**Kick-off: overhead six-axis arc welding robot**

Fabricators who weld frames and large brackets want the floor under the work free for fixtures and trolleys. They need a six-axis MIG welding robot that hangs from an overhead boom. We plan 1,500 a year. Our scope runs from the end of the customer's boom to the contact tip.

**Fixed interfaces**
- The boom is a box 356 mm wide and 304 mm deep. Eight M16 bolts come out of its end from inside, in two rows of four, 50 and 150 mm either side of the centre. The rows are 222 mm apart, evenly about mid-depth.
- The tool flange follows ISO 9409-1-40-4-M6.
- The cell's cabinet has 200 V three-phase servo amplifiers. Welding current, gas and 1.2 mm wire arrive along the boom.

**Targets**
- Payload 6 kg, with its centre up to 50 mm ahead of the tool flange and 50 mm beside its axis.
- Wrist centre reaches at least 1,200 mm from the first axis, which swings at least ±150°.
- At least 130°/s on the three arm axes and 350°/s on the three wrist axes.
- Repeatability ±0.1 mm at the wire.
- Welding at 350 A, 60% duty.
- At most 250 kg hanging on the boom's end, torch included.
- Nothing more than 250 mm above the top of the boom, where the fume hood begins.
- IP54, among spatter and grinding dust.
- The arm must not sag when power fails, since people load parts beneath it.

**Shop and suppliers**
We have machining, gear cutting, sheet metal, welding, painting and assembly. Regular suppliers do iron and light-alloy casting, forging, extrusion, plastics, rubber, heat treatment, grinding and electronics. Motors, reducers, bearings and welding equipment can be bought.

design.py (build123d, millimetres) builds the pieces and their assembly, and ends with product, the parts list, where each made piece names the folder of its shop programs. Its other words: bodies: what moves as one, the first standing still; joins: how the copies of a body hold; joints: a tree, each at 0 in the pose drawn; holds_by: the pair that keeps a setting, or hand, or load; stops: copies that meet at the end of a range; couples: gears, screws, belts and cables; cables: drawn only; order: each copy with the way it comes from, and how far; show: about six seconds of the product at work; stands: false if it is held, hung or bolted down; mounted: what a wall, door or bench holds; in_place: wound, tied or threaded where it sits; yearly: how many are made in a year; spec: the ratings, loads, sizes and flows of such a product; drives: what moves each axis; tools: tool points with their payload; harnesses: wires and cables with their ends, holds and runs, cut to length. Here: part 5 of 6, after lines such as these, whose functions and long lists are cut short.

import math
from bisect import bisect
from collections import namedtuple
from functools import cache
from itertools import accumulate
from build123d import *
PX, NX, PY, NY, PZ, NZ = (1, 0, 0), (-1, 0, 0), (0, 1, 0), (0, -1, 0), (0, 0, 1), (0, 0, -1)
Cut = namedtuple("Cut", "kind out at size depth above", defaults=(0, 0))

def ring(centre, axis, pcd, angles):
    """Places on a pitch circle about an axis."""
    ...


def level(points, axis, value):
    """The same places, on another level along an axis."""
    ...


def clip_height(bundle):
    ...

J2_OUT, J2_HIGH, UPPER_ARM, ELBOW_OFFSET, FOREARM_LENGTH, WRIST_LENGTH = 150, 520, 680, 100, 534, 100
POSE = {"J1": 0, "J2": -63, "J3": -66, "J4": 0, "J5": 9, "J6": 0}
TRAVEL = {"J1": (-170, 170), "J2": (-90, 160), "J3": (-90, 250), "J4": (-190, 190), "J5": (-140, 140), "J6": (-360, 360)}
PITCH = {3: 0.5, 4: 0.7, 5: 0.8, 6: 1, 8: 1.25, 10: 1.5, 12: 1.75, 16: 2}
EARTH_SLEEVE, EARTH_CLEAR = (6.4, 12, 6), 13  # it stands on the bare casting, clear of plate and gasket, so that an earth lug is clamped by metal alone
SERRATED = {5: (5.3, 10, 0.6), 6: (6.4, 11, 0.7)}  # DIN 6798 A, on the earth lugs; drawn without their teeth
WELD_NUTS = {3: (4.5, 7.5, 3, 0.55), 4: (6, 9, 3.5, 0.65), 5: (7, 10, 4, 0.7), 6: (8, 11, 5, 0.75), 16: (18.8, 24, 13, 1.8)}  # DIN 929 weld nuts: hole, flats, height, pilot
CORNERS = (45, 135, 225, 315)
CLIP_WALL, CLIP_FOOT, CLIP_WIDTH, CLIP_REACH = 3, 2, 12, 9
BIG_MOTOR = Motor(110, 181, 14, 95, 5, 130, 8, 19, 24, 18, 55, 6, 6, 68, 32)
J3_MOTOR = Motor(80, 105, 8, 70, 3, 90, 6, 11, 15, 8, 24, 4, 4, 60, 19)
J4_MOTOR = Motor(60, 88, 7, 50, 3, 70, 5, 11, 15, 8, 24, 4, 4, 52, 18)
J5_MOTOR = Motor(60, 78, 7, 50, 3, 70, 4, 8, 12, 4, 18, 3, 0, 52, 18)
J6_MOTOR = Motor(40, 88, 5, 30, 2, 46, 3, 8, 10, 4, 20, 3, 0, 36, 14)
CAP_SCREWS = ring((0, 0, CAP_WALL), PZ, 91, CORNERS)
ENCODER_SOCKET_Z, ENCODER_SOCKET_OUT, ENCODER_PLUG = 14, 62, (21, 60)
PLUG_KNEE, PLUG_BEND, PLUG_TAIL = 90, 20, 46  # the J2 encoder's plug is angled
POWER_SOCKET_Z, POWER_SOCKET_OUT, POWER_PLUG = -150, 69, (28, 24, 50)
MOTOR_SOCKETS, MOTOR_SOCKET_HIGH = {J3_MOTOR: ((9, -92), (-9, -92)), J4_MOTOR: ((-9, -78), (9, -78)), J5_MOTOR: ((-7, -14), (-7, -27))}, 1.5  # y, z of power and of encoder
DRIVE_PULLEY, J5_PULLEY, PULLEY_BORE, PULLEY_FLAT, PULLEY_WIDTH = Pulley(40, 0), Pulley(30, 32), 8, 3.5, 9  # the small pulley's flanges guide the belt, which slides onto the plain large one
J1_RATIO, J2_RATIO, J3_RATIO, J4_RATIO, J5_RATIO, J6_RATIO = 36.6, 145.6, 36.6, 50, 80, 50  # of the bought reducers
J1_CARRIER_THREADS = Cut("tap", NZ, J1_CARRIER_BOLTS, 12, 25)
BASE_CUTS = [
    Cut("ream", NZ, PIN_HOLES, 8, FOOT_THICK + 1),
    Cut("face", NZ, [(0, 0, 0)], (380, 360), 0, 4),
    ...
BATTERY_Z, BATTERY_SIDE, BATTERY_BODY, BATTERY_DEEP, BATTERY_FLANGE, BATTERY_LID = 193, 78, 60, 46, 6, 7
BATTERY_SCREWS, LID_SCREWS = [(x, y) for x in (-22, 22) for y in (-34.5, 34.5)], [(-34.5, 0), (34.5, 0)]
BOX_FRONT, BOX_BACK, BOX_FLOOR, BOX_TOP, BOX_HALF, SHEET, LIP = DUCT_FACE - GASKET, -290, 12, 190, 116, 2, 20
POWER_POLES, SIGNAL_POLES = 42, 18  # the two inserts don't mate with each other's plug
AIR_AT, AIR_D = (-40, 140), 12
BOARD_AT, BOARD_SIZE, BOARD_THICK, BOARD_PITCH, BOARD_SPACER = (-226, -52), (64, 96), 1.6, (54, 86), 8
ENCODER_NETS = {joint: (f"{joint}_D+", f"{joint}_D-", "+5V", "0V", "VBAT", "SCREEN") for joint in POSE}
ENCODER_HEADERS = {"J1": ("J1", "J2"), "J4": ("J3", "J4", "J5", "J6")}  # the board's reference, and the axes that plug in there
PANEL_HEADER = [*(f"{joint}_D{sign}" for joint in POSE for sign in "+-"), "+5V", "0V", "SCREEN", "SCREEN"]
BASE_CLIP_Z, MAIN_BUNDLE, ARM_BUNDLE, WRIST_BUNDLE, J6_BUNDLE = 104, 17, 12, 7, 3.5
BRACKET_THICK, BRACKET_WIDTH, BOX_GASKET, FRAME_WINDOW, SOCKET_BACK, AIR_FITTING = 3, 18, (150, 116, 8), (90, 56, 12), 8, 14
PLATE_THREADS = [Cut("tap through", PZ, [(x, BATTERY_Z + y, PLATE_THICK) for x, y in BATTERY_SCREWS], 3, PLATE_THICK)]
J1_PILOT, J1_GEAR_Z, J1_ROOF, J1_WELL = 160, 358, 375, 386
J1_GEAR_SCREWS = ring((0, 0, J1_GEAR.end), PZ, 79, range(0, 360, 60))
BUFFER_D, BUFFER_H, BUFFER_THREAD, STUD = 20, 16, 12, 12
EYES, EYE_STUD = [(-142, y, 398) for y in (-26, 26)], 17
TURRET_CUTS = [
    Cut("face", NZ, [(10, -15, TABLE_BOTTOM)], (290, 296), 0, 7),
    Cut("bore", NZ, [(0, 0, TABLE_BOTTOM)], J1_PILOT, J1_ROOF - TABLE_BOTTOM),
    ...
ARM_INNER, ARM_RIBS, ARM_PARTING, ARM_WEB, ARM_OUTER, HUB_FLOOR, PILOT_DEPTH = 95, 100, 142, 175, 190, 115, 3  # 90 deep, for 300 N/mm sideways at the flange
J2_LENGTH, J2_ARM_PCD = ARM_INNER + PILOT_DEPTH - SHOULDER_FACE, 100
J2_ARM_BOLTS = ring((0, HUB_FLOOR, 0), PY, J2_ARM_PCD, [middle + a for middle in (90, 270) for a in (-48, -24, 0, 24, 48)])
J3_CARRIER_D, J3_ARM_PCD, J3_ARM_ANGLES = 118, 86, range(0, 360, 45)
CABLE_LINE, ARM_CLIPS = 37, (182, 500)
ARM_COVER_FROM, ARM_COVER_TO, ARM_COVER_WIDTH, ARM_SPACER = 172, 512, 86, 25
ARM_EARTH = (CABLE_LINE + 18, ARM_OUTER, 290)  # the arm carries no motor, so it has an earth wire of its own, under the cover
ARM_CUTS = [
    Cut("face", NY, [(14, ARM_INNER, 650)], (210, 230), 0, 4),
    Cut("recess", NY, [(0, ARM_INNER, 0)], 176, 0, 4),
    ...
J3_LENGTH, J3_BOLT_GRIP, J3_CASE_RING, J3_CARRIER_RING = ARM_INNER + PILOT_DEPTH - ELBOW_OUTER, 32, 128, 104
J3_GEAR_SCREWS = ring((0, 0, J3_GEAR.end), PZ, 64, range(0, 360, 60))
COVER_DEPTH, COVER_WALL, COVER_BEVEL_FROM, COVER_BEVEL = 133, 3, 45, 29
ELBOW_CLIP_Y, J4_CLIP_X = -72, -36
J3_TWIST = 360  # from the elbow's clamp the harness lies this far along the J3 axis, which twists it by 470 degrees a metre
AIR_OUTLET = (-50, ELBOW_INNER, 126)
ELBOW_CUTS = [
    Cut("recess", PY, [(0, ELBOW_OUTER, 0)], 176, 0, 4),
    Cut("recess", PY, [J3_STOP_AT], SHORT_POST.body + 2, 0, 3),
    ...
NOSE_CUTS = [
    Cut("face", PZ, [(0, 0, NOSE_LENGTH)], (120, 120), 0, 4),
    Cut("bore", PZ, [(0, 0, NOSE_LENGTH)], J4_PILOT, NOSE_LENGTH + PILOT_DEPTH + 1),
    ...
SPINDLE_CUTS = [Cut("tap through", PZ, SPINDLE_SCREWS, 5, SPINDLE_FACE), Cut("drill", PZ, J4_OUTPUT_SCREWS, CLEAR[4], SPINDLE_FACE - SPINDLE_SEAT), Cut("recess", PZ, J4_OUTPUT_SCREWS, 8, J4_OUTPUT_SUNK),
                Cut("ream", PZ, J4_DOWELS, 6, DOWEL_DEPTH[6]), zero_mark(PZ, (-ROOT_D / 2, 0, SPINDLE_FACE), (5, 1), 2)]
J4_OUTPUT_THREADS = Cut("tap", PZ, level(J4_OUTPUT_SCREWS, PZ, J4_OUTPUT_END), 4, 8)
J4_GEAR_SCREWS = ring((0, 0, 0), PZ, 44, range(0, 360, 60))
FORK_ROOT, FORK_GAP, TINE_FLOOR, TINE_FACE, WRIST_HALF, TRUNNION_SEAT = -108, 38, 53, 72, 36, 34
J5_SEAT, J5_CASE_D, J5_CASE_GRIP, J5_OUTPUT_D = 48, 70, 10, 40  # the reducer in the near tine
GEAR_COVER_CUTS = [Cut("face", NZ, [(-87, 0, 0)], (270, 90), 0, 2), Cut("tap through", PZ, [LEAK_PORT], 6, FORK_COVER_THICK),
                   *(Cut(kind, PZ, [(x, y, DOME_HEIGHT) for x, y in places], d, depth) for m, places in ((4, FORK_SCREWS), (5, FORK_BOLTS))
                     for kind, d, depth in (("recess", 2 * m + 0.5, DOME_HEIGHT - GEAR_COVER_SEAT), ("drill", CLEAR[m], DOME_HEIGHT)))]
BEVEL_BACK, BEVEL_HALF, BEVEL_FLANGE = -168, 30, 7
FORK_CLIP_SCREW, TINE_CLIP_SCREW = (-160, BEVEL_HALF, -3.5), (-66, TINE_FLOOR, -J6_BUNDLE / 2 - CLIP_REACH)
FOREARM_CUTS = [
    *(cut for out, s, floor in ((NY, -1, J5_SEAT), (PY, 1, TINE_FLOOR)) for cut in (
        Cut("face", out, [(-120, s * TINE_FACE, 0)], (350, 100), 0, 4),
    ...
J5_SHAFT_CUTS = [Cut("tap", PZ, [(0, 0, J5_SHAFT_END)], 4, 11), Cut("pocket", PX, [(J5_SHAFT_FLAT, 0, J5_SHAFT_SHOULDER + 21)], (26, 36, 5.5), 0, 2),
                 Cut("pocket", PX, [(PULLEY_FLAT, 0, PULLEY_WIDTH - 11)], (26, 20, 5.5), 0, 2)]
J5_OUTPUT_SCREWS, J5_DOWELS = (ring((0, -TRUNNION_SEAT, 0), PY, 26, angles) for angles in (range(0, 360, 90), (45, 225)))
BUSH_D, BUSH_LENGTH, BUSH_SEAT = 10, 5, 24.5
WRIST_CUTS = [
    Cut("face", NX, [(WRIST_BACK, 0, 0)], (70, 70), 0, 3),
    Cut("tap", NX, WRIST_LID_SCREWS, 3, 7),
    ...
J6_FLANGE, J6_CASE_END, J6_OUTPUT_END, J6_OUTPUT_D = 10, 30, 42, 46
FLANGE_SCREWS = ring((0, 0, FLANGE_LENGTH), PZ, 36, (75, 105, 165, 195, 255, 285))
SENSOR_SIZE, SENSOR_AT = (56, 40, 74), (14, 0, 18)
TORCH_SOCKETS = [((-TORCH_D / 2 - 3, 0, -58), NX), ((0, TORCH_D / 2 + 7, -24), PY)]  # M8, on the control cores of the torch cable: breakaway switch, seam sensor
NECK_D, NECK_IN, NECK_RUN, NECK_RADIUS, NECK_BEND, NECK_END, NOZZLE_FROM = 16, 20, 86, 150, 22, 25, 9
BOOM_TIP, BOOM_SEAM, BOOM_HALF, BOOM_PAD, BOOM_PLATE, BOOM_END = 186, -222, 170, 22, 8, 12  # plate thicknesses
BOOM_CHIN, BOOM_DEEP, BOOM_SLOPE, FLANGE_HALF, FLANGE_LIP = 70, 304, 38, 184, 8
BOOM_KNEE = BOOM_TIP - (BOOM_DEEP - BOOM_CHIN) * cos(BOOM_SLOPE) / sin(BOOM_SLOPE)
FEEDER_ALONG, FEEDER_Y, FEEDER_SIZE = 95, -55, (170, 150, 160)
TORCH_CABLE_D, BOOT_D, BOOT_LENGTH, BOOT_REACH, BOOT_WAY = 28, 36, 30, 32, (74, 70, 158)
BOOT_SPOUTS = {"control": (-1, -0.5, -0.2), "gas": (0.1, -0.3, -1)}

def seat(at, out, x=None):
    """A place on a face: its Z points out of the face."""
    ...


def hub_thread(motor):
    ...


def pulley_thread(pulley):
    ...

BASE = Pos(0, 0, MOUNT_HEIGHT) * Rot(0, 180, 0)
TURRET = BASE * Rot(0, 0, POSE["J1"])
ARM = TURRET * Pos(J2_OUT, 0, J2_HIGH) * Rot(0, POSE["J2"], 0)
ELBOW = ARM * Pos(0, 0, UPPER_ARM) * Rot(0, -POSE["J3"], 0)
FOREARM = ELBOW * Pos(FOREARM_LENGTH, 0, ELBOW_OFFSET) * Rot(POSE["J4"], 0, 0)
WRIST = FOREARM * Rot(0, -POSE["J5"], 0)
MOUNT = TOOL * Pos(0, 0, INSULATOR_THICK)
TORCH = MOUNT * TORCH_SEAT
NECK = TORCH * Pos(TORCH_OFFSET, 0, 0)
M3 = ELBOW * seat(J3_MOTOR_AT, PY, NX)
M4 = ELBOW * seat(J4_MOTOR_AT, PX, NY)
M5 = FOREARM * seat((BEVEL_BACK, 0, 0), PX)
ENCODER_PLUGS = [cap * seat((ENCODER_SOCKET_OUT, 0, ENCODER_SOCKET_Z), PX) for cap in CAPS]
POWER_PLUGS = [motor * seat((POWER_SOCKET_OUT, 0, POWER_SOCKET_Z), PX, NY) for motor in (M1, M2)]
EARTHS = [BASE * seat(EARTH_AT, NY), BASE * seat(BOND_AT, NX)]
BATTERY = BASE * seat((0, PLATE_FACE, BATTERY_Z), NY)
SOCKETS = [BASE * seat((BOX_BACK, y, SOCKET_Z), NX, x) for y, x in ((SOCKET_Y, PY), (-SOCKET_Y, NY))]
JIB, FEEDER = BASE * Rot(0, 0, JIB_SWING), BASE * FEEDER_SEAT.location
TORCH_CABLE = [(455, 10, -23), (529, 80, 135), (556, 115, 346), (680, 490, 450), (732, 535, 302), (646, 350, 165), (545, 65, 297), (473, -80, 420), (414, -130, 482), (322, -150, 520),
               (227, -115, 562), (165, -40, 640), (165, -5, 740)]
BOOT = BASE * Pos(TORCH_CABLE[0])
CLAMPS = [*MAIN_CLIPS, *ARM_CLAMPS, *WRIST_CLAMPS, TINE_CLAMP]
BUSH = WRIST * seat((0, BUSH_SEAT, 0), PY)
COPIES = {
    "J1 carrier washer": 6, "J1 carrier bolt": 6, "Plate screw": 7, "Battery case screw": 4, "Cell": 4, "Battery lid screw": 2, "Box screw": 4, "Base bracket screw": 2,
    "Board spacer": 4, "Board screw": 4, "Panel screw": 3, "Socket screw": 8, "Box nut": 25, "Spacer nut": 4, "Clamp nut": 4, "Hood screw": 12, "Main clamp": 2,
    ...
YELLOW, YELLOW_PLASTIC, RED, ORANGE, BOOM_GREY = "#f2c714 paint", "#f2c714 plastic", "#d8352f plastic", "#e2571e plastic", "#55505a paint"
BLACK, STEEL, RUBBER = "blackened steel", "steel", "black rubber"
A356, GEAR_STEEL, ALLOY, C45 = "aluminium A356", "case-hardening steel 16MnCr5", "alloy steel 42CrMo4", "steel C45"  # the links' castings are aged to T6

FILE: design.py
DC01, S235, S355, NBR = "steel DC01", "mild steel S235", "structural steel S355", "rubber NBR"
MOTORS = {motor: f"AC servo motor 200 V {rating} at 3000 rpm, 5000 rpm at most, with 24 V brake and absolute encoder" for motor, rating in (
    (BIG_MOTOR, "1400 W 4.5 N m"), (J3_MOTOR, "550 W 1.75 N m"), (J4_MOTOR, "400 W 1.27 N m"), (J5_MOTOR, "200 W 0.64 N m"), (J6_MOTOR, "100 W 0.32 N m"))}
J1_REDUCER = f"hollow cycloidal reducer {J1_RATIO}:1, 490 N m, with main bearings"
J2_REDUCER = f"cycloidal reducer {J2_RATIO}:1, 600 N m, with main bearings"
J3_REDUCER = f"hollow cycloidal reducer {J3_RATIO}:1, 200 N m, with main bearings"
J4_REDUCER = f"hollow strain wave reducer {J4_RATIO}:1, size 25, 72 N m, 127 at peak, with sealed crossed roller bearing"
J5_REDUCER = f"flat strain wave reducer {J5_RATIO}:1, size 20, 24 N m, 51 at peak, sealed, with crossed roller bearing and input shaft"
J5_GEARBOX = "spiral bevel gearbox 1:1, size 60, 6 arcmin, sealed, hollow output in its own bearings"
J6_REDUCER = f"strain wave reducer {J6_RATIO}:1, size 14, with crossed roller bearing"
POWER_CONNECTOR = f"heavy-duty lever connector 10B, {POWER_POLES} poles, 250 V 10 A"  # crimp contacts; pins on the robot's side
SIGNAL_CONNECTOR = f"heavy-duty lever connector 10B, {SIGNAL_POLES} poles, 250 V 10 A"  # crimp contacts; sockets on the robot's side
SWAN_NECK = f"keyed MIG swan neck {NECK_BEND} degrees, 350 A, insulated"
FOAM_STRIP = {"bought": "self-adhesive EPDM foam strip", "finish": RUBBER, "material": "EPDM foam"}


def every(*names):
    """All copies of the pieces named; a name that ends in a number is one copy."""
    return [copy for name in names for copy in ([name] if name.rpartition("-")[2].isdigit() else [f"{name}-{k + 1}" for k in range(COPIES.get(name, 1))])]


def tapped(cuts):
    return [{"male": False, "d": cut.size, "pitch": PITCH[cut.size], "from": list(p), "to": list(Vector(p) - Vector(cut.out) * cut.depth)}
            for cut in cuts if cut.kind.startswith("tap") for p in cut.at]


def male_thread(m, start, end):
    return {"male": True, "d": m, "pitch": PITCH[m], "from": [0, 0, start], "to": [0, 0, end]}


def fine_thread(male, d, start, end, frame=Location()):
    return {"male": male, "d": d, "pitch": 1, "from": spot(frame, (0, 0, start)), "to": spot(frame, (0, 0, end))}


def nut_thread(m):
    _, _, high, pilot = WELD_NUTS[m]
    return tapped([Cut("tap through", PZ, [(0, 0, high - pilot)], m, high)])


def shaft_thread(motor):
    return tapped([Cut("tap", PZ, [(0, 0, motor.shaft_l)], motor.end_thread, 3 * motor.end_thread)])


def spacer_threads(m, length, stud):
    return [*tapped([Cut("tap", PZ, [(0, 0, length)], m, 2.2 * m)]), male_thread(m, 0, -stud)]


def spot(frame, point=(0, 0, 0)):
    return [round(v, 3) for v in (frame * Pos(point)).position]


def way(frame, direction=PZ):
    return [round(v, 6) for v in (frame * Pos(Vector(direction).normalized())).position - frame.position]


def put(frame, direction, travel, *names):
    return {"put": [names[0]] if names[0].startswith("@") else every(*names), "from": way(frame, direction), "travel": travel}


def thread_in(frame, moves, *names):
    return {"put": every(*names), "path": [[round(Vector(move).length * v, 4) for v in way(frame, move)] for move in moves]}


def group(name, first, *steps):
    return {"group": name, "steps": [{"put": every(*first)}, *steps]}


def motor_parts(name, k=1):
    return [f"{name} {part}-{k}" for part in ("frame", "stator", "brake", "encoder", "rotor")]


def rings(name, k=1):
    return [f"{name} inner ring-{k}", f"{name} outer ring-{k}"]


def clamp_steps(k, clamp, frame, *moves):
    """A clamp is sprung over the laid harness, and screwed down."""
    return [thread_in(frame, moves, name) for name in (clamp, f"Clamp screw-{k}")]


def nut_steps(sheet, cuts):
    nuts = iter(NUTS_IN[sheet])
    return [put(BASE, cut.out, 10, *(next(nuts) for _ in cut.at)) for cut in cuts]


def hinge(name, on, moves, frame, direction=PZ):
    limits = {"range": [end - POSE[name] for end in TRAVEL[name]]} if name in TRAVEL else {}
    return {"name": name, "type": "hinge", "on": on, "moves": moves, "at": spot(frame), "axis": way(frame, direction), **limits}


def mesh(follows, drive, wheel, pinion, between):
    return {"follows": follows, "drive": drive, "ratio": -wheel.teeth / pinion.teeth, "between": between}


def reducer(follows, drive, ratio, between):
    return {"follows": follows, "drive": drive, "ratio": ratio, "between": between, "unit": True}


def belted(follows, wheel, **more):
    return {"follows": follows, "drive": "J5 input", "between": [wheel, "J5 pulley-1"], "belt": "J5 belt-1", **more}


def plug(on, by, frame, at, out, row=PX, **more):
    return {"on" if "-" in on else "body": on, "by": by, "at": spot(frame, at), "out": way(frame, out), "row": way(frame, row), **more}


def hold(frame, at, along, **more):
    return {"at": spot(frame, at), "along": way(frame, along), **more}


def lead(frame, *points):
    return [spot(frame, point) for point in points]


def motor_plugs(joint, frame, motor, **more):
    """Power with brake, and encoder, on the motor's socket block."""
    return {f"{joint}{name}": plug(f"{joint} motor frame-1", by, frame, (motor.side / 2 + MOTOR_SOCKET_HIGH, *at), PX, PY, **more)
            for name, by, at in zip(("power", "encoder"), ("Micro-Fit 2x3", "JST GH 6"), MOTOR_SOCKETS[motor])}


def panel_insert(name, frame, poles):
    """The wires end in crimp contacts, which are pushed into the insert from behind."""
    return plug(f"{name} plug-1", f"heavy-duty {poles}", frame, (0, 0, -SOCKET_BACK), NZ, drawn=f"{name} socket-1", amps=10, fitted_in_place=True, keyed="by insert and gender")


def boot_spout(name):
    return plug("Torch cable boot-1", "mould", BOOT, tuple(Vector(BOOT_SPOUTS[name]).normalized() * BOOT_REACH), BOOT_SPOUTS[name], tuple(Vector(BOOT_SPOUTS[name]).cross(Vector(BOOT_WAY))))


def motor_wires(joint, start, start_pin, end, earth):
    wire, amps, pins = MOTOR_WIRES[joint]
    kinds = [*((net, f"{wire} flex 600 V {colour}", amps) for net, colour in (("U", "red"), ("V", "white"), ("W", "black"))), ("PE", f"{earth} flex 600 V green-yellow", 0),
             ("BRAKE+", "AWG26 PTFE flex orange", 0.5), ("BRAKE-", "AWG26 PTFE flex blue", 0.5)]
    return [[net if net == "PE" else f"{joint}_{net}", f"{start}.{start_pin + k}", f"{end}.{pins[k]}", kind, load] for k, (net, kind, load) in enumerate(kinds)]


def encoder_cable(joint, start, start_pin, end, end_pin, kind="3x2x0.08 screened robot cable", d=3.5, cores=range(6)):
    """Twisted pairs for data, supply and battery. The screen's drain wire has a pin at both ends, and is earthed at the junction board."""
    return {"kind": kind, "d": d, "from": start, "to": end,
            "cores": [[net, str(start_pin + k), str(end_pin + k), *core] for k, (net, core) in enumerate(zip(ENCODER_NETS[joint], ENCODER_CORES)) if k in cores]}


def feeder_line(name, y, length, by, cable):
    """A supply from the cell's welding source, along the top of the boom into the back of the feeder"""
    lift = cable["d"] / 2 + 0.2
    return {"name": name, "cables": [{**cable, "from": "source", "to": "feeder"}],
            "ends": {"source": plug("base", "open", BASE, (BOOM_SEAM - 90, FEEDER_Y - y, -BOOM_DEEP - lift - 18), PX, PY), "feeder": plug("Wire feeder-1", by, FEEDER, (-FEEDER_SIZE[0] / 2, y, 22), NX, PY)},
            "holds": {"seam": hold(BASE, (BOOM_SEAM + BOOM_END / 2, FEEDER_Y - y, -BOOM_DEEP - 8 - lift), PX, by="tape", on="Boom flange-1")},
            "runs": [["source", 97, "seam", length, *lead(BASE, (BOOM_KNEE + 6, FEEDER_Y - y, -BOOM_DEEP - lift - 10)), "feeder"]]}


def strung(body, frame, *points):
    """A drawn cable's points, each headed from the one before to the one after."""
    return [[body, spot(frame, p), way(frame, Vector(b) - Vector(a))] for a, p, b in zip([points[0], *points], points, [*points[1:], points[-1]])]


def sleeve(k, length):
    """A leather sleeve on the torch cable, at one of its points."""
    body, at, along = strung("jib", BASE, *TORCH_CABLE)[k]
    return {"d": BOOT_D, "finish": "#a8733a plastic", "through": [[body, list(Vector(at) + Vector(along) * side * length / 2), along] for side in (-1, 1)]}


# Supply rails, from the controller's cabinet (2.5 kVA) through the two panel sockets unless another source or way is given:
#   200 V three-phase from its six-axis amplifier: J1 and J2 6 A each, J3 2.8 A, J4 2.2 A, J5 1.3 A, J6 0.8 A, up to threefold for under a second; U, V, W and earth to each motor
#   24 V 3 A from its brake relays: a pair to each of the six spring brakes
#   5 V 1.5 A from its servo board, shared out on the junction board: a screened cable to each absolute encoder, whose data pair goes to its own servo input
#   6 V from the four cells in the base, through a fuse and a diode: keeps the encoders' counts while the power is off
#   24 V 0.3 A from its welding interface, along the torch cable: seam sensor, and the breakaway switch, which lies in the stop circuit
# From the cell's welding source to the feeder: 42 V 2.5 A for its motor and gas valve, and 350 A at 60% duty (270 A without end), which go on through the torch cable,
#   the neck's insulated conductor and the tip, and return through the work
# The stop buttons and the gate switch open the amplifier's two contactors in the cabinet, and the brakes drop.
M23_PINS, ROW_PINS = (1, 2, 6, 3, 4, 5), (1, 2, 3, 4, 5, 6)  # of U, V, W, earth and the brake; the third place of an M23 5+PE insert is its earth contact
MOTOR_WIRES = {"J1": ("AWG16", 6, M23_PINS), "J2": ("AWG16", 6, M23_PINS), "J3": ("AWG22 PTFE", 2.8, ROW_PINS), "J4": ("AWG22 PTFE", 2.2, ROW_PINS),
               "J5": ("AWG24 PTFE", 1.3, ROW_PINS), "J6": ("AWG26 PTFE", 0.8, ROW_PINS)}  # wire, amps, pins
TURRET_EARTH, LINK_EARTH, WRIST_EARTH = "AWG16", "AWG18 PTFE", "AWG22 PTFE"  # each link lies within 0.1 ohm of the base's socket
ENCODER_CORES = (("green", 0.02), ("yellow", 0.02), ("red", 0.15), ("black", 0.15), ("grey", 0.001), ("white", 0))  # colour, amps
CLAMPED = zip(("base", "stand", "shoulder", "arm_root", "arm_head", "elbow", "roll", "gearbox", "tine"), every("Main clamp", "Arm clamp", "Wrist clamp", "Tine clamp"), every("Clamp screw"), CLAMPS,
              [MAIN_BUNDLE] * 2 + [ARM_BUNDLE] * 4 + [WRIST_BUNDLE] * 2 + [J6_BUNDLE])
# The clamps are closed with each axis at the middle of its travel, so that the harness twists equally both ways
HOLDS = {name: hold(frame, (d / 2 + CLIP_REACH, 0, clip_height(d)), PY, by=clamp, after=screw) for name, clamp, screw, frame, d in CLAMPED}
J6_LEADS = (0, J6_MOTOR.side / 2 - 1, 0)
WRIST_PAIRS = {"power": ("Micro-Fit 2x3", (-112, 62, -8)), "encoder": ("PicoBlade 6", (-102, 62, 8))}  # in the far tine
DECK_TAPES = (("knee", -220), ("middle", -75), ("chin", 70))
HARNESSES = [
    {"name": "Wrist", "after": "Trunnion screw-1",  # fine wires and two thin screened cables, in a turn round the J5 axis that winds and unwinds
     "ends": {"motor": plug("J6 motor frame-1", "lead", WRIST, J6_LEADS, PY, pins={str(pin): spot(WRIST * seat(J6_LEADS, PY) * at) for pin, at in enumerate(GridLocations(0.9, 0.9, 4, 3).locations, 1)}),
              **{name: plug("forearm", by, FOREARM, at, PX, PZ, mates=f"Arm.J6{name}", fitted_in_place=True) for name, (by, at) in WRIST_PAIRS.items()}},
     "holds": {"bush": hold(BUSH, (0, 0, BUSH_LENGTH / 2), PZ, by="Cable bush-1", after="Cable bush-1"), "tine": HOLDS["tine"]},
     "runs": [["motor", 8.05, "bush", 140, *lead(FOREARM, (0, 54, 0), (3, 68, -7), (15, 74, -9), (20, 71, 7), (6, 66, 21), (-16, 63, 16), (-44, 59, 2)), "tine"], ["tine", 41, "power"], ["tine", 37, "encoder"]],
     "wires": motor_wires("J6", "power", 1, "motor", WRIST_EARTH),
     "cables": [encoder_cable("J6", "encoder", 1, "motor", 7, *cable) for cable in (  # data and supply; their two drain wires are twisted into one
         ("2x0.03 screened twisted PTFE robot cable", 1.3, (0, 1, 5)), ("3x0.03 screened twisted PTFE robot cable", 1.4, (2, 3, 4)))]},
    {"name": "Arm", "after": "Panel screw-1",
     "ends": {"power": panel_insert("Panel", SOCKETS[0], POWER_POLES), **{f"board{ref}": {"board": "Junction board-1", "ref": ref} for ref in ENCODER_HEADERS},
              "air_in": plug("Air union-1", "fitting", BASE, (BOX_BACK + 12, *AIR_AT), PX, PY), "air_out": plug("Air fitting-1", "fitting", ELBOW * seat(AIR_OUTLET, NY), (0, 0, AIR_FITTING), PZ),
              **{f"J{k}power": plug(f"Large motor frame-{k}", "M23 6", POWER_PLUGS[k - 1], (POWER_PLUG[2], 0, POWER_PLUG[1]), PX, PY, drawn=f"Power plug-{k}", fitted_in_place=True) for k in (1, 2)},
              "J1encoder": plug("Large motor encoder-1", "M17 8", ENCODER_PLUGS[0], (0, 0, ENCODER_PLUG[1]), PZ, drawn="Encoder plug-1", keyed="axis label"),
              "J2encoder": plug("Large motor encoder-2", "M17 8", ENCODER_PLUGS[1], (PLUG_TAIL, 0, PLUG_KNEE), PX, PY, drawn="Angled encoder plug-1", keyed="axis label", fitted_in_place=True),
              "arm_earth": plug("Arm earth screw-1", "ring M5", ARM * seat(ARM_EARTH, PY), (0, 0, SERRATED[5][2]), PY, PZ),
              **motor_plugs("J3", M3, J3_MOTOR, keyed="by lead length"), **motor_plugs("J4", M4, J4_MOTOR, keyed="by lead length"), **motor_plugs("J5", M5, J5_MOTOR, fitted_in_place=True),
              **{f"J6{name}": plug("forearm", by, FOREARM, at, NX, PZ, mates=f"Wrist.{name}", fitted_in_place=True) for name, (by, at) in WRIST_PAIRS.items()}},
     "holds": {**{name: clamp for name, clamp in HOLDS.items() if name != "tine"},
               "box": hold(BASE, (-135, 0, 58), PX), "turret": hold(TURRET, (0, 0, 565), PZ), "drives": hold(ELBOW, (0, -84, 0), PY), "fork": hold(FOREARM, (-149, 36.5, 9), PX),
               "bond": hold(ARM, (CABLE_LINE, ARM_OUTER + clip_height(ARM_BUNDLE), ARM_CLIPS[0] + 30), PZ)},
     "runs": [["power", 162, *lead(BASE, (-200, 24, 62)), "box"], ["boardJ1", 120, "box"], ["boardJ4", 100, "box"],
              ["air_in", 175, *lead(BASE, (-225, -28, 120), (-175, -8, 78)), "box"],
              {"via": ["box", 180, *lead(BASE, (-60, 0, 44), (-14, 0, 60)), "base", 440, "stand", 35, "turret"], "cover": "sleeve"},
              {"via": ["turret", 160, *lead(TURRET, (4, 10, 600), (24, 22, 612), (38, 8, 588), (47, -18, 573)), "J1power"], "cover": "sleeve"},
              ["turret", 280, *lead(TURRET, (6, -4, 620), (50, -25, 655), (112, -48, 640), (120, -80, 620)), "J1encoder"],
              {"via": ["turret", 340, *lead(TURRET, (6, -8, 596), (26, -20, 598), (33, -24, 560), (45, -55, 485), (55, -110, 445), (57, -150, 440)), "J2power"], "cover": "sleeve"},
              ["turret", 485, *lead(TURRET, (8, -12, 625), (26, -70, 660), (22, -150, 655), (2, -200, 615)), "J2encoder"],
              {"via": ["turret", 380, *lead(TURRET, (-14, 4, 610), (-60, 14, 628), (-100, 24, 585), (-92, 34, 500), (-76, 64, 446)), "shoulder",
                       510, *lead(TURRET, (-58, 195, 436), (20, 230, 445), (110, 232, 490), (115, 226, 565), (60, 208, 607)), "arm_root", 30, "bond", 290, "arm_head"], "cover": "grey sleeve"},
              {"via": ["arm_head", 650, *lead(ARM, (35, 213, 545), (26, 275, 578), (13, 328, 628), (0, ELBOW_CLIP_Y + J3_TWIST, UPPER_ARM), (0, 200, UPPER_ARM), (0, 119, UPPER_ARM), (0, 20, UPPER_ARM)), "elbow"], "cover": "grey sleeve"}, ["elbow", 12, "drives"],
              ["drives", 55, *lead(ELBOW, (2, -98, -6), (4, -92, -16)), "J3power"], ["drives", 160, *lead(ELBOW, (-18, -106, -3), (-38, -96, -16), (-24, -79, -27)), "J3encoder"],
              ["drives", 115, *lead(ELBOW, (2, -104, 14), (10, -106, 64)), "J4power"], ["drives", 105, *lead(ELBOW, (2, -108, 14), (9, -108, 50)), "J4encoder"],
              ["drives", 230, *lead(ELBOW, (-15, -106, 15), (-48, -96, 60), (-55, -70, 108), (-50, -35, 126)), "air_out"],
              {"via": ["drives", 245, *lead(ELBOW, (-18, -108, 6), (-50, -90, 16), (-60, -40, 26), (-62, -2, 55), (-56, 4, 90)), "roll"], "cover": "ties"},
              ["roll", 424, *lead(FOREARM, (-440, 0, 0), (-348, 2, 0), (-300, 22, 5), (-264, 36, 9)), "gearbox", 11, "fork"],
              ["fork", 100, *lead(FOREARM, (-134, 48, 4), (-150, 62, -3), (-176, 58, -7)), "J5power"], ["fork", 145, *lead(FOREARM, (-128, 56, 10), (-150, 76, 6), (-176, 74, -3), (-194, 54, -7)), "J5encoder"],
              ["fork", 46, "J6power"], ["fork", 55, "J6encoder"], ["bond", 75, "arm_earth"]],
     "wires": [*(wire for k, joint in enumerate(POSE) for wire in motor_wires(joint, "power", 6 * k + 1, f"{joint}power", TURRET_EARTH if k < 2 else LINK_EARTH)),
               ["PE", "power.37", "arm_earth.1", f"{LINK_EARTH} flex 600 V green-yellow", 0]],
     "cables": [*(encoder_cable(joint, f"board{ref}", 6 * k + 1, f"{joint}encoder", 1) for ref, joints in ENCODER_HEADERS.items() for k, joint in enumerate(joints)),
                {"kind": "PU hose 4x2.5", "d": 4, "from": "air_in", "to": "air_out"}]},
    {"name": "Signal", "after": "Panel screw-1",
     "ends": {"panel": panel_insert("Signal", SOCKETS[1], SIGNAL_POLES), "board": {"board": "Junction board-1", "ref": "J2"}},
     "runs": [{"via": ["panel", 68, *lead(BASE, (-250, -51, 60)), "board"], "cover": "twisted"}],
     "wires": [[net, f"panel.{pin}", f"board.{pin}", *{"+5V": ("AWG22 red", 1), "0V": ("AWG22 black", 1), "SCREEN": ("AWG22 white", 0)}.get(net, (f"AWG26 {'green' if pin % 2 else 'yellow'}", 0.02))] for pin, net in enumerate(PANEL_HEADER, 1)]},
    {"name": "Earth", "after": "Panel screw-1",  # the upper arm has a wire in the arm's harness, and the other links are earthed through their motors' frames
     "ends": {"socket": plug("Panel socket-1", "screw", SOCKETS[0], (24, -10, -SOCKET_BACK), NZ), "casting": plug("Bonding screw-1", "ring M6", EARTHS[1], (0, 0, EARTH_SLEEVE[2] + SERRATED[6][2]), PX, PZ)},
     "runs": [["socket", 135, *lead(BASE, (-235, 88, 66), (-192, 98, 79)), "casting"]], "wires": [["PE", "socket.1", "casting.1", "2.5 mm2 green-yellow"]]},
    {"name": "Battery", "after": "Panel screw-1",
     "ends": {"cells": plug("Battery case-1", "JST XH 2", BATTERY, (0, 0, -BATTERY_DEEP), NZ), "board": {"board": "Junction board-1", "ref": "J3"}},
     "runs": [{"via": ["cells", 340, *lead(BASE, (-20, -55, 185), (-70, -40, 120), (-140, -34, 56), (-180, -38, 52), (-204, -64, 54)), "board"], "cover": "twisted"}],
     "wires": [["BAT", "cells.1", "board.1", "AWG24 red", 0.01], ["0V", "cells.2", "board.2", "AWG24 black", 0.01]]},
    {"name": "Breakaway switch",
     "ends": {"switch": plug("Breakaway mount-1", "lead", MOUNT, (20.5, 0, 12), PX, PY, pitch=4), "torch": plug("Torch body-1", "M8 3", NECK, *TORCH_SOCKETS[0], PY)},
     "runs": [{"via": ["switch", 60, "torch"], "cover": "red sleeve"}],
     "wires": [["+24V", "switch.1", "torch.1", "AWG22 silicone red", 0.05], ["HAND_BROKEN", "switch.2", "torch.4", "AWG22 silicone black", 0.05]]},  # IEC 61076-2-104: a three-pole M8 has pins 1, 3 and 4
    {"name": "Seam sensor",
     "ends": {"sensor": plug("Seam sensor-1", "lead", TORCH, (SENSOR_AT[0], SENSOR_SIZE[1] / 2, 30), PY), "torch": plug("Torch body-1", "M8 4", NECK, *TORCH_SOCKETS[1], PZ)},
     "runs": [["sensor", 170, *lead(TORCH, (30, 66, 20), (80, 86, -10)), "torch"]],
     "cables": [{"kind": "4x0.14 screened cable", "d": 4, "from": "sensor", "to": "torch",
                 "cores": [["+24V", "1", "1", "brown", 0.2], ["SEAM_A", "2", "2", "white", 0.02], ["0V", "3", "3", "blue", 0.2], ["SEAM_B", "4", "4", "black", 0.02]]}]},
    {"name": "Torch control",  # from the cabinet along the boom into the torch cable, whose cores go on to the two sockets of the torch
     "ends": {"cabinet": plug("base", "open", BASE, (BOOM_SEAM - 70, -163, -BOOM_DEEP - 16), PX, PY), "sheath": boot_spout("control")},
     "holds": {"crown": hold(BASE, (BOOM_KNEE - 55, -163, -BOOM_DEEP - 4.2), PX, by="tape", on="Boom deck-1"),
               **{name: hold(FEEDER, (x, 108, 4.2), PX, by="tape", on="Boom deck-1") for name, x in DECK_TAPES}},
     "runs": [["cabinet", 128, *lead(BASE, (BOOM_SEAM, -163, -BOOM_DEEP - 16)), "crown", 128, *lead(BASE, (BOOM_KNEE + 3, -163, -BOOM_DEEP - 8)), "knee", 146, "middle", 146, "chin", 318, *lead(BASE, (240, -145, -58), (330, -85, -46)), "sheath"]],
     "cables": [{"kind": "5x0.5 screened green cable", "d": 8, "from": "cabinet", "to": "sheath",
                 "cores": [[net, str(pin), str(pin), colour, 0.25] for pin, (net, colour) in enumerate((("+24V", "brown"), ("0V", "blue"), ("SEAM_A", "white"), ("SEAM_B", "black"), ("HAND_BROKEN", "grey")), 1)]}]},
    *(feeder_line(*line) for line in (
        ("Welding current", 44, 325, "screw", {"kind": "welding cable 70 mm2", "d": 16, "amps": 270}), ("Feeder control", 24, 285, "M12 4", {"kind": "4x1 cable", "d": 7, "amps": 2.5}))),
    {"name": "Gas supply",  # down the deck behind the feeder, and from the chin up over its front
     "ends": {"source": plug("base", "open", BASE, (BOOM_SEAM - 70, 53, -BOOM_DEEP - 16), PX, PY), "feeder": plug("Wire feeder-1", "fitting", FEEDER, (40, -50, FEEDER_SIZE[2]), PZ)},
     "holds": {"crown": hold(BASE, (BOOM_KNEE - 55, 53, -BOOM_DEEP - 4.2), PX, by="tape", on="Boom deck-1"),
               **{name: hold(FEEDER, (x, -108, 4.2), PX, by="tape", on="Boom deck-1") for name, x in DECK_TAPES}},
     "runs": [["source", 128, *lead(BASE, (BOOM_SEAM, 53, -BOOM_DEEP - 16)), "crown", 128, *lead(BASE, (BOOM_KNEE + 3, 53, -BOOM_DEEP - 8)), "knee", 146, "middle", 146, "chin",
               325, *lead(FEEDER, (112, -95, 45), (108, -65, 120), (100, -52, 180), (70, -50, 208)), "feeder"]],
     "cables": [{"kind": "PU hose 8x6", "d": 8, "from": "source", "to": "feeder"}]},
    {"name": "Shielding gas",
     "ends": {"valve": plug("Wire feeder-1", "fitting", FEEDER, (FEEDER_SIZE[0] / 2, 45, 140), PX, PY), "sheath": boot_spout("gas")},
     "runs": [["valve", 285, "sheath"]], "cables": [{"kind": "PU hose 8x6", "d": 8, "from": "valve", "to": "sheath"}]},
]

NUTS_IN = {"Box frame-1": every("Box nut")[:11] + every("Spacer nut"), "Connector panel-1": every("Box nut")[11:],
           "Base bracket-1": ["Clamp nut-1"], "Cable stand-1": ["Clamp nut-2", "Clamp nut-3"], "Elbow bracket-1": ["Clamp nut-4"], "Boom flange-1": every("Flange nut")}

# Every screw and buffer on the arm is set with medium thread locker, and each plug with thread sealant. The reducers' screws are of class 12.9.
# The faces of the nose, the spindle, the J5 gearbox, the J1 and J2 carriers and the J4, J5 and J6 reducers get anaerobic flange sealant, which isn't drawn
product = {
    "name": "Overhead six-axis arc welding robot",
    "yearly": 1500,
    "pieces": {
        "Base": {"folder": "base", "material": "cast iron", "finish": YELLOW, "threads": tapped(BASE_CUTS)},
        "J1 cable tube": {"folder": "j1_cable_tube", "material": C45, "finish": BLACK},
        "J1 carrier O-ring": {"bought": "ORING 136x2", "material": NBR},
        "J1 tube O-ring": {"bought": "ORING 50x2", "material": NBR},
        "J1 carrier": {"bought": J1_REDUCER, "finish": STEEL, "material": "steel", "grams": 6100, "threads": tapped([J1_CARRIER_THREADS])},
        "J1 carrier dowel": {"bought": "ISO2338 10x24"},
        "J1 carrier washer": {"bought": "ISO7089 M12"},
        "J1 carrier bolt": {"bought": "ISO4762 M12x40", "finish": BLACK},
        "Stop block": {"folder": "stop_block", "material": S355, "finish": YELLOW},
        "Stop block bolt": {"bought": "ISO4762 M10x35", "finish": BLACK},
        "Stop pad": {"bought": "polyurethane rubber pad 20x14x3, 95 Shore A", "finish": RUBBER, "material": "polyurethane rubber", "grams": 1},
        "J1 outlet washer": {"bought": "bonded washer M10, 10.7x16x1.5", "finish": STEEL, "material": "steel", "grams": 1.2},
        "J1 outlet plug": {"bought": "ISO7380 M10x12", "finish": YELLOW},
        "J1 grommet": {"bought": "split rubber lip grommet 42 mm", "finish": RUBBER, "material": NBR, "grams": 5},
        "Plate gasket": {"folder": "plate_gasket", "material": NBR, "finish": RUBBER},
        "Battery plate": {"folder": "battery_plate", "material": DC01, "finish": "#d6b465 paint", "threads": tapped(PLATE_THREADS)},
        "Plate screw": {"bought": "ISO4762 M6x12", "finish": BLACK},
        "Earth sleeve": {"bought": "tinned brass spacer sleeve 6.4x12x6", "finish": "brass", "material": "brass", "grams": 4},
        "Earth washer": {"bought": "serrated lock washer DIN 6798 A6.4", "finish": "zinc steel", "material": "steel", "grams": 0.3},
        "Earth screw": {"bought": "ISO4762 M6x16", "finish": BLACK},
        "Blanking plug": {"bought": "rubber blanking plug 16 mm", "finish": "#b9a060 plastic", "material": NBR, "grams": 2},
        "Battery case": {"bought": "battery holder for 4 C cells, 6 V, with brass inserts", "finish": "black plastic", "material": "ABS", "grams": 70, "threads": tapped([Cut("tap", PZ, [(x, y, BATTERY_FLANGE) for x, y in LID_SCREWS], 4, BATTERY_FLANGE)])},
        "Battery case screw": {"bought": "ISO7380 M3x8", "finish": BLACK},
        "Cell": {"bought": "alkaline cell LR14 1.5 V", "finish": "zinc steel", "material": "steel", "grams": 68},
        "Battery lid": {"bought": "battery holder lid with contact bridges", "finish": "black plastic", "material": "ABS", "grams": 35},
        "Battery lid screw": {"bought": "ISO7380 M4x8", "finish": "zinc steel"},
        "Box gasket": {"folder": "box_gasket", "material": NBR, "finish": RUBBER},
        "Box frame": {"folder": "box_frame", "material": DC01, "finish": YELLOW},
        "Box screw": {"bought": "ISO4762 M6x12", "finish": BLACK},
        "Base bracket": {"folder": "base_bracket", "material": DC01, "finish": "zinc steel"},
        "Base bracket screw": {"bought": "ISO4762 M4x8", "finish": BLACK},
        "Board spacer": {"bought": "hexagon spacer M3x8, male and female", "finish": "brass", "material": "brass", "grams": 1, "threads": spacer_threads(3, BOARD_SPACER, 5)},
        "Junction board": {"folder": "junction_board", "material": "FR4", "finish": "green plastic"},
        "Board screw": {"bought": "ISO7380 M3x6", "finish": "zinc steel"},
        "Connector panel": {"folder": "connector_panel", "material": DC01, "finish": "zinc steel"},
        "Panel screw": {"bought": "ISO4762 M4x8", "finish": BLACK},
        "Panel socket": {"bought": POWER_CONNECTOR, "finish": "grey paint", "material": "aluminium", "grams": 190},
        "Signal socket": {"bought": SIGNAL_CONNECTOR, "finish": "grey paint", "material": "aluminium", "grams": 180},
        "Socket screw": {"bought": "ISO4762 M4x10", "finish": "zinc steel"},
        "Panel plug": {"bought": POWER_CONNECTOR, "finish": "grey paint", "material": "aluminium", "grams": 240},
        "Signal plug": {"bought": SIGNAL_CONNECTOR, "finish": "grey paint", "material": "aluminium", "grams": 230},
        "Air union": {"bought": "push-in bulkhead union 4 mm", "finish": "brass", "material": "brass", "grams": 25, "threads": [{"male": True, "d": AIR_D, "pitch": 1, "from": [0, 0, 0], "to": [0, 0, -12]}]},
        "Union nut": {"bought": "lock nut M12x1", "finish": "brass", "material": "brass", "grams": 5, "threads": [{"male": False, "d": AIR_D, "pitch": 1, "from": [0, 0, 0], "to": [0, 0, 4]}]},
        "Box nut": {"bought": "weld nut DIN 929 M4", "finish": STEEL, "material": "steel", "grams": 1.3, "threads": nut_thread(4)},
        "Spacer nut": {"bought": "weld nut DIN 929 M3", "finish": STEEL, "material": "steel", "grams": 0.8, "threads": nut_thread(3)},
        "Clamp nut": {"bought": "weld nut DIN 929 M5", "finish": STEEL, "material": "steel", "grams": 1.8, "threads": nut_thread(5)},
        "Bonding washer": {"bought": "serrated lock washer DIN 6798 A6.4", "finish": "zinc steel", "material": "steel", "grams": 0.3},
        "Bonding screw": {"bought": "ISO4762 M6x16", "finish": "zinc steel"},
        "Floor seal": {**FOAM_STRIP, "grams": 0.7},
        "Roof seal": {**FOAM_STRIP, "grams": 1.3},
        "Box hood": {"folder": "box_hood", "material": DC01, "finish": YELLOW},
        "Hood screw": {"bought": "ISO7380 M4x8", "finish": "zinc steel"},
        "Main clamp": {"bought": "rubber-lined cable clamp 17 mm DIN 3016", "finish": "zinc steel", "material": "steel", "grams": 14},
        "J1 case": {"bought": J1_REDUCER, "finish": YELLOW, "material": "steel", "grams": 4400},
        "J1 input": {"bought": J1_REDUCER, "finish": STEEL, "material": "steel", "grams": 700, "threads": tapped([Cut("tap", PZ, level(J1_GEAR_SCREWS, PZ, J1_GEAR_Z), 5, 9)])},
        "J1 centre gear": {"folder": "j1_centre_gear", "material": GEAR_STEEL, "finish": STEEL},
        "J1 gear screw": {"bought": "ISO4762 M5x16", "finish": BLACK},
        "J1 bearing inner ring": {"bought": "ball bearing 6812, 60x78x10", "finish": STEEL, "material": "steel", "grams": 42},
        "J1 bearing outer ring": {"bought": "ball bearing 6812, 60x78x10", "finish": STEEL, "material": "steel", "grams": 62},
        "J1 wave washer": {"bought": "wave washer 70x77.5x0.4 for a 6812, 2.5 high when free", "finish": BLACK, "material": "spring steel", "grams": 3},
        "J1 seal": {"bought": "oil seal 50x62x7 NBR", "finish": RUBBER, "material": NBR, "grams": 12},
        "J1 case O-ring": {"bought": "ORING 164x2", "material": NBR},
        "Turret": {"folder": "turret", "material": "cast iron", "finish": YELLOW, "threads": tapped(TURRET_CUTS)},
        "J1 case dowel": {"bought": "ISO2338 10x24"},
        "J1 case bolt": {"bought": "ISO4762 M10x55", "finish": BLACK},
        "Striker": {"folder": "striker", "material": ALLOY, "finish": BLACK},
        "Striker screw": {"bought": "ISO4762 M6x45", "finish": BLACK},

        "Large motor frame": {"bought": MOTORS[BIG_MOTOR], "finish": "black paint", "material": "aluminium", "grams": 1672, "threads": [*tapped([Cut("tap", NZ, level(CAP_SCREWS, PZ, -BIG_MOTOR.length), 3, 4.6)]), {"male": True, "d": 23, "pitch": 1, "from": [POWER_SOCKET_OUT, 0, POWER_SOCKET_Z], "to": [POWER_SOCKET_OUT - 10, 0, POWER_SOCKET_Z]}]},
        "Large motor stator": {"bought": MOTORS[BIG_MOTOR], "finish": "copper", "material": "copper", "grams": 3040},
        "Large motor brake": {"bought": MOTORS[BIG_MOTOR], "finish": "zinc steel", "material": "steel", "grams": 1064},
        "Large motor encoder": {"bought": MOTORS[BIG_MOTOR], "finish": "aluminium", "material": "aluminium", "grams": 228, "threads": [{"male": True, "d": 17, "pitch": 1, "from": [ENCODER_SOCKET_OUT, 0, ENCODER_SOCKET_Z], "to": [ENCODER_SOCKET_OUT - 10, 0, ENCODER_SOCKET_Z]}]},
        "Large motor rotor": {"bought": MOTORS[BIG_MOTOR], "finish": STEEL, "material": "steel", "grams": 1596, "threads": shaft_thread(BIG_MOTOR)},
        "Large motor O-ring": {"bought": "ORING 97x2", "material": NBR},
        "J1 motor screw": {"bought": "ISO4762 M8x30", "finish": BLACK},
        "J2 motor screw": {"bought": "ISO4762 M8x30", "finish": BLACK},
        "Encoder cap": {"folder": "encoder_cap", "material": "PC-ABS", "finish": RED},
        "J1 cap screw": {"bought": "ISO4762 M3x6", "finish": BLACK},
        "J2 cap screw": {"bought": "ISO4762 M3x6", "finish": BLACK},
        "Encoder plug": {"bought": "round plug M17, 8 poles", "finish": "aluminium", "material": "zinc", "grams": 45, "threads": [{"male": False, "d": 17, "pitch": 1, "from": [0, 0, -8], "to": [0, 0, 0]}]},
        "Angled encoder plug": {"bought": "round plug M17, 8 poles, with angled backshell", "finish": "aluminium", "material": "aluminium", "grams": 80, "threads": [fine_thread(False, 17, -8, 0)]},
        "Power plug": {"bought": "angled round plug M23, 6 poles, 630 V 28 A", "finish": "aluminium", "material": "zinc", "grams": 130, "threads": [{"male": False, "d": 23, "pitch": 1, "from": [0, 0, -8], "to": [0, 0, 0]}]},
        "J1 pinion": {"folder": "j1_pinion", "material": GEAR_STEEL, "finish": STEEL},
        "J1 pinion washer": {"bought": "shaft end washer 6.4x24x2", "finish": STEEL, "material": "steel", "grams": 7},
        "J1 pinion screw": {"bought": "ISO4762 M6x16", "finish": BLACK},
        "J2 case": {"bought": J2_REDUCER, "finish": BLACK, "material": "steel", "grams": 3800},
        "J2 case O-ring": {"bought": "ORING 164x2", "material": NBR},
        "J2 case bolt": {"bought": "ISO4762 M8x55", "finish": BLACK},
        "J2 input": {"bought": J2_REDUCER, "finish": STEEL, "material": "steel", "grams": 300},
        "J2 draw bolt": {"bought": "ISO4762 M6x50", "finish": BLACK},
        "Long stop post": {"folder": "long_stop_post", "material": ALLOY, "finish": BLACK},
        "Stop sleeve": {"bought": "polyurethane rubber buffer ring 40x25x18, 95 Shore A", "finish": RUBBER, "material": "polyurethane rubber", "grams": 17},
        "Long post screw": {"bought": "ISO4762 M8x90", "finish": BLACK},
        "Lifting eye": {"bought": "lifting eye bolt DIN 580 M10", "finish": "zinc steel", "material": "steel", "grams": 100, "threads": [{"male": True, "d": 10, "pitch": 1.5, "from": [0, 0, 0], "to": [0, 0, -EYE_STUD]}]},
        "Cable stand": {"folder": "cable_stand", "material": DC01, "finish": "dark grey paint"},
        "Stand screw": {"bought": "ISO4762 M6x14", "finish": BLACK},
        "Arm clamp": {"bought": "rubber-lined cable clamp 12 mm DIN 3016", "finish": "zinc steel", "material": "steel", "grams": 11},
        "J2 carrier": {"bought": J2_REDUCER, "finish": STEEL, "material": "steel", "grams": 6200, "threads": tapped([Cut("tap", PZ, [(x, z, J2_LENGTH) for x, _, z in J2_ARM_BOLTS], 10, 22)])},
        "J2 carrier O-ring": {"bought": "ORING 134x2", "material": NBR},
        "Upper arm": {"folder": "upper_arm", "material": A356, "finish": YELLOW, "threads": tapped(ARM_CUTS)},
        "J2 dowel": {"bought": "ISO2338 10x24"},
        "J2 arm washer": {"bought": "ISO7089 M10"},
        "J2 arm bolt": {"bought": "ISO4762 M10x35", "finish": BLACK},
        "Arm earth washer": {"bought": "serrated lock washer DIN 6798 A5.3", "finish": "zinc steel", "material": "steel", "grams": 0.3},
        "Arm earth screw": {"bought": "ISO4762 M5x8", "finish": "zinc steel"},
        "Arm spacer": {"bought": "hexagon spacer M5x25, male and female", "finish": "zinc steel", "material": "steel", "grams": 10, "threads": spacer_threads(5, ARM_SPACER, 8)},
        "Arm cover": {"folder": "arm_cover", "material": DC01, "finish": YELLOW},
        "Arm cover screw": {"bought": "ISO7380 M5x10", "finish": BLACK},
        "J3 carrier": {"bought": J3_REDUCER, "finish": STEEL, "material": "steel", "grams": 3300, "threads": tapped([Cut("tap", PZ, ring((0, 0, J3_LENGTH), PZ, J3_ARM_PCD, J3_ARM_ANGLES), 8, 17)])},
        "J3 carrier O-ring": {"bought": "ORING 104x2", "material": NBR},
        "J3 tube O-ring": {"bought": "ORING 30x2", "material": NBR},
        "J3 arm washer": {"bought": "ISO7089 M8"},
        "J3 arm bolt": {"bought": "ISO4762 M8x30", "finish": BLACK},
        "J3 cable tube": {"folder": "j3_cable_tube", "material": C45, "finish": BLACK},
        "J3 tube screw": {"bought": "ISO7380 M4x12", "finish": BLACK},
        "J3 grommet": {"bought": "split rubber lip grommet 25 mm", "finish": RUBBER, "material": NBR, "grams": 2},
        "Buffer": {"bought": "steel-cored stop buffer 20x16 with stud M12", "finish": RUBBER, "material": "steel", "grams": 35, "threads": [male_thread(BUFFER_THREAD, 0, -STUD)]},
        "Grease nipple": {"bought": "grease nipple DIN 71412 M6", "finish": "zinc steel", "material": "steel", "grams": 3, "threads": [{"male": True, "d": 6, "pitch": 1, "from": [0, 0, 0], "to": [0, 0, -5.5]}]},
        "Drain plug": {"bought": "ISO7380 M6x6", "finish": BLACK},
        "Elbow housing": {"folder": "elbow_housing", "material": A356, "finish": YELLOW, "threads": tapped(ELBOW_CUTS)},
        "Short stop post": {"folder": "short_stop_post", "material": ALLOY, "finish": BLACK},
        "Short post screw": {"bought": "ISO4762 M6x60", "finish": BLACK},
        "J3 case": {"bought": J3_REDUCER, "finish": YELLOW, "material": "steel", "grams": 2500},
        "J3 case O-ring": {"bought": "ORING 128x2", "material": NBR},
        "J3 case bolt": {"bought": "ISO4762 M6x45", "finish": BLACK},
        "J3 input": {"bought": J3_REDUCER, "finish": STEEL, "material": "steel", "grams": 370, "threads": tapped([Cut("tap", PZ, level(J3_GEAR_SCREWS, PZ, 0), 4, 7)])},
        "J3 centre gear": {"folder": "j3_centre_gear", "material": GEAR_STEEL, "finish": STEEL},
        "J3 gear screw": {"bought": "ISO4762 M4x12", "finish": BLACK},
        "J3 bearing inner ring": {"bought": "ball bearing 6808, 40x52x7", "finish": STEEL, "material": "steel", "grams": 13},
        "J3 bearing outer ring": {"bought": "ball bearing 6808, 40x52x7", "finish": STEEL, "material": "steel", "grams": 20},
        "J3 wave washer": {"bought": "wave washer 47x51.5x0.4 for a 6808, 2 high when free", "finish": BLACK, "material": "spring steel", "grams": 1},
        "Tube seal": {"bought": "oil seal 30x40x5 NBR", "finish": RUBBER, "material": NBR, "grams": 5},
        "J3 motor frame": {"bought": MOTORS[J3_MOTOR], "finish": "black paint", "material": "aluminium", "grams": 638},
        "J3 motor stator": {"bought": MOTORS[J3_MOTOR], "finish": "copper", "material": "copper", "grams": 1160},
        "J3 motor brake": {"bought": MOTORS[J3_MOTOR], "finish": "zinc steel", "material": "steel", "grams": 406},
        "J3 motor encoder": {"bought": MOTORS[J3_MOTOR], "finish": RED, "material": "aluminium", "grams": 87},
        "J3 motor rotor": {"bought": MOTORS[J3_MOTOR], "finish": STEEL, "material": "steel", "grams": 609, "threads": shaft_thread(J3_MOTOR)},
        "J3 motor O-ring": {"bought": "ORING 72x2", "material": NBR},
        "J3 motor screw": {"bought": "ISO4762 M6x16", "finish": BLACK},
        "Small pinion": {"folder": "small_pinion", "material": GEAR_STEEL, "finish": STEEL},
        "Pinion washer": {"bought": "shaft end washer 4.3x16x1.2", "finish": STEEL, "material": "steel", "grams": 2},
        "Pinion screw": {"bought": "ISO4762 M4x12", "finish": BLACK},
        "J4 pinion": {"folder": "j4_pinion", "material": GEAR_STEEL, "finish": STEEL},
        "J4 motor frame": {"bought": MOTORS[J4_MOTOR], "finish": "black paint", "material": "aluminium", "grams": 352},
        "J4 motor stator": {"bought": MOTORS[J4_MOTOR], "finish": "copper", "material": "copper", "grams": 640},
        "J4 motor brake": {"bought": MOTORS[J4_MOTOR], "finish": "zinc steel", "material": "steel", "grams": 224},
        "J4 motor encoder": {"bought": MOTORS[J4_MOTOR], "finish": RED, "material": "aluminium", "grams": 48},
        "J4 motor rotor": {"bought": MOTORS[J4_MOTOR], "finish": STEEL, "material": "steel", "grams": 336, "threads": shaft_thread(J4_MOTOR)},
        "J4 motor O-ring": {"bought": "ORING 52x2", "material": NBR},
        "J4 motor screw": {"bought": "ISO4762 M5x16", "finish": BLACK},
        "Nose": {"folder": "nose", "material": A356, "finish": YELLOW, "threads": tapped(NOSE_CUTS)},
        "Nose screw": {"bought": "ISO4762 M6x20", "finish": YELLOW},
        "J4 flexspline": {"bought": J4_REDUCER, "finish": YELLOW, "material": "steel", "grams": 820},
        "J4 wave generator": {"bought": J4_REDUCER, "finish": STEEL, "material": "steel", "grams": 470, "threads": tapped([Cut("tap", NZ, J4_GEAR_SCREWS, 4, 8)])},
        "J4 circular spline": {"bought": J4_REDUCER, "finish": STEEL, "material": "steel", "grams": 810, "threads": tapped([J4_OUTPUT_THREADS])},
        "J4 case screw": {"bought": "ISO4762 M4x30", "finish": BLACK},
        "J4 seal": {"bought": "oil seal 28x35x4 NBR", "finish": RUBBER, "material": NBR, "grams": 3},
        "Elbow bracket": {"folder": "elbow_bracket", "material": DC01, "finish": "zinc steel"},
        "Elbow bracket screw": {"bought": "ISO4762 M5x10", "finish": BLACK},
        "Wrist clamp": {"bought": "rubber-lined cable clamp 7 mm DIN 3016", "finish": "zinc steel", "material": "steel", "grams": 8},
        "Air fitting": {"bought": "push-in fitting 4 mm, M6", "finish": "brass", "material": "brass", "grams": 6, "threads": [{"male": True, "d": 6, "pitch": 1, "from": [0, 0, 0], "to": [0, 0, -5]}]},
        "Cover spacer": {"bought": "hexagon spacer M5x130, male and female", "finish": "zinc steel", "material": "steel", "grams": 55, "threads": spacer_threads(5, COVER_DEPTH - COVER_WALL, 8)},
        "Rim seal": {**FOAM_STRIP, "grams": 1.5},
        "Case seal": {**FOAM_STRIP, "grams": 1.4},
        "Elbow cover": {"folder": "elbow_cover", "material": "PC-ABS", "finish": YELLOW_PLASTIC},
        "Elbow cover screw": {"bought": "ISO7380 M5x12", "finish": YELLOW},
        "Spindle": {"folder": "spindle", "material": ALLOY, "finish": BLACK, "threads": tapped(SPINDLE_CUTS)},
        "J4 gear": {"folder": "j4_gear", "material": GEAR_STEEL, "finish": STEEL},
        "J4 gear screw": {"bought": "ISO4762 M4x25", "finish": BLACK},
        "J4 cable tube": {"folder": "j4_cable_tube", "material": C45, "finish": BLACK},
        "J4 tube O-ring": {"bought": "ORING 28x2", "material": NBR},
        "J4 dowel": {"bought": "ISO2338 6x12"},
        "J4 output screw": {"bought": "ISO4762 M4x12", "finish": BLACK},
        "Spindle washer": {"bought": "ISO7089 M5"},
        "Spindle screw": {"bought": "ISO4762 M5x20", "finish": BLACK},
        "Cable bush": {"bought": "split rubber cable bush 10x4x5", "finish": RUBBER, "material": NBR, "grams": 0.5},
        "Forearm": {"folder": "forearm", "material": A356, "finish": YELLOW, "threads": tapped(FOREARM_CUTS)},
        "J5 gearbox": {"bought": J5_GEARBOX, "finish": "aluminium", "material": "aluminium", "grams": 600, "threads": tapped([Cut("tap", NX, ring((BEVEL_BACK, 0, 0), PX, J5_MOTOR.pcd, CORNERS), 4, 12), Cut("tap", PY, [FORK_CLIP_SCREW], 5, 10)])},
        "J5 bevel wheel": {"bought": J5_GEARBOX, "finish": STEEL, "material": "steel", "grams": 120},
        "J5 bevel pinion": {"bought": J5_GEARBOX, "finish": STEEL, "material": "steel", "grams": 65, "threads": tapped(hub_thread(J5_MOTOR))},
        "J5 gearbox screw": {"bought": "ISO7380 M4x16", "finish": BLACK},
        "J5 motor frame": {"bought": MOTORS[J5_MOTOR], "finish": "black paint", "material": "aluminium", "grams": 275},
        "J5 motor stator": {"bought": MOTORS[J5_MOTOR], "finish": "copper", "material": "copper", "grams": 500},
        "J5 motor brake": {"bought": MOTORS[J5_MOTOR], "finish": "zinc steel", "material": "steel", "grams": 175},
        "J5 motor encoder": {"bought": MOTORS[J5_MOTOR], "finish": RED, "material": "aluminium", "grams": 38},
        "J5 motor rotor": {"bought": MOTORS[J5_MOTOR], "finish": STEEL, "material": "steel", "grams": 262},
        "J5 motor screw": {"bought": "ISO4762 M4x16", "finish": BLACK},
        "J5 shaft": {"folder": "j5_shaft", "material": ALLOY, "finish": BLACK, "threads": tapped(J5_SHAFT_CUTS)},
        "J5 draw bolt": {"bought": "ISO4762 M4x45", "finish": BLACK},
        "Drive pulley": {"bought": "timing pulley 3GT, 40 teeth, bore 8, without flanges", "finish": "aluminium", "material": "aluminium", "grams": 26, "threads": tapped(pulley_thread(DRIVE_PULLEY))},
        "J5 pulley": {"bought": "timing pulley 3GT, 30 teeth, bore 8", "finish": "aluminium", "material": "aluminium", "grams": 14, "threads": tapped(pulley_thread(J5_PULLEY))},
        "Pulley set screw": {"bought": "ISO4026 M3x3"},
        "J5 belt": {"bought": "timing belt 384-3GT-6", "finish": RUBBER, "material": "rubber CR", "grams": 6},
        "Idler stud": {"folder": "idler_stud", "material": ALLOY, "finish": BLACK},
        "Idler bearing inner ring": {"bought": "BEARING 6001"},
        "Idler bearing outer ring": {"bought": "BEARING 6001"},
        "Idler screw": {"bought": "ISO7380 M4x35", "finish": BLACK},
        "J5 circular spline": {"bought": J5_REDUCER, "finish": BLACK, "material": "steel", "grams": 370},
        "J5 wave generator": {"bought": J5_REDUCER, "finish": STEEL, "material": "steel", "grams": 80},
        "J5 flexspline": {"bought": J5_REDUCER, "finish": STEEL, "material": "steel", "grams": 200, "threads": tapped([Cut("tap", NZ, [(x, z, TRUNNION_SEAT - J5_SEAT) for x, _, z in J5_OUTPUT_SCREWS], 5, 8)])},
        "J5 case screw": {"bought": "ISO4762 M3x16", "finish": BLACK},
        "J5 bearing inner ring": {"bought": "sealed ball bearing 6808, 40x52x7", "finish": STEEL, "material": "steel", "grams": 13},
        "J5 bearing outer ring": {"bought": "sealed ball bearing 6808, 40x52x7", "finish": STEEL, "material": "steel", "grams": 20},
        "J5 seal": {"bought": "oil seal 40x52x7 NBR", "finish": RUBBER, "material": NBR, "grams": 9},
        "Fork gasket": {"folder": "fork_gasket", "material": NBR, "finish": RUBBER},
        "Gear cover": {"folder": "gear_cover", "material": A356, "finish": YELLOW, "threads": tapped(GEAR_COVER_CUTS)},
        "Cable cover": {"folder": "cable_cover", "material": "PC-ABS", "finish": YELLOW_PLASTIC},
        "Gear cover screw": {"bought": "ISO7380 M4x16", "finish": YELLOW},
        "Gear cover bolt": {"bought": "ISO7380 M5x16", "finish": BLACK},
        "Cable cover screw": {"bought": "ISO7380 M4x12", "finish": YELLOW},
        "Cable cover bolt": {"bought": "ISO7380 M5x12", "finish": BLACK},
        "Tine clamp": {"bought": "rubber-lined cable clamp 4 mm DIN 3016", "finish": "zinc steel", "material": "steel", "grams": 7},
        "Clamp screw": {"bought": "ISO4762 M5x10", "finish": "zinc steel"},
        "Wrist housing": {"folder": "wrist_housing", "material": A356, "finish": YELLOW, "threads": tapped(WRIST_CUTS)},
        "J5 dowel": {"bought": "hardened diamond locating pin 6x10, shank p6", "finish": STEEL, "material": "steel", "grams": 2},
        "J5 output screw": {"bought": "ISO4762 M5x12", "finish": BLACK},
        "Trunnion": {"folder": "trunnion", "material": ALLOY, "finish": BLACK},
        "Trunnion screw": {"bought": "ISO4762 M4x30", "finish": BLACK},
        "Wrist gasket": {"folder": "wrist_gasket", "material": NBR, "finish": RUBBER},
        "Wrist lid": {"folder": "wrist_lid", "material": "aluminium 5052-H32", "finish": YELLOW},
        "Wrist lid screw": {"bought": "ISO7380 M3x8", "finish": BLACK},
        "J6 motor frame": {"bought": MOTORS[J6_MOTOR], "finish": "black paint", "material": "aluminium", "grams": 150},
        "J6 motor stator": {"bought": MOTORS[J6_MOTOR], "finish": "copper", "material": "copper", "grams": 272},
        "J6 motor brake": {"bought": MOTORS[J6_MOTOR], "finish": "zinc steel", "material": "steel", "grams": 95},
        "J6 motor encoder": {"bought": MOTORS[J6_MOTOR], "finish": RED, "material": "aluminium", "grams": 20},
        "J6 motor rotor": {"bought": MOTORS[J6_MOTOR], "finish": STEEL, "material": "steel", "grams": 143},
        "J6 motor screw": {"bought": "ISO4762 M3x10", "finish": BLACK},
        "J6 circular spline": {"bought": J6_REDUCER, "finish": BLACK, "material": "steel", "grams": 370, "threads": tapped([Cut("tap", NZ, ring((0, 0, -PILOT_DEPTH), PZ, J6_MOTOR.pcd, CORNERS), 3, 7)])},
        "J6 wave generator": {"bought": J6_REDUCER, "finish": STEEL, "material": "steel", "grams": 60, "threads": tapped(hub_thread(J6_MOTOR))},
        "Hub set screw": {"bought": "ISO4026 M3x3"},
        "J6 case screw": {"bought": "ISO4762 M4x20", "finish": BLACK},
        "J6 flexspline": {"bought": J6_REDUCER, "finish": BLACK, "material": "steel", "grams": 280, "threads": tapped([Cut("tap", PZ, level(FLANGE_SCREWS, PZ, J6_OUTPUT_END), 4, 10)])},
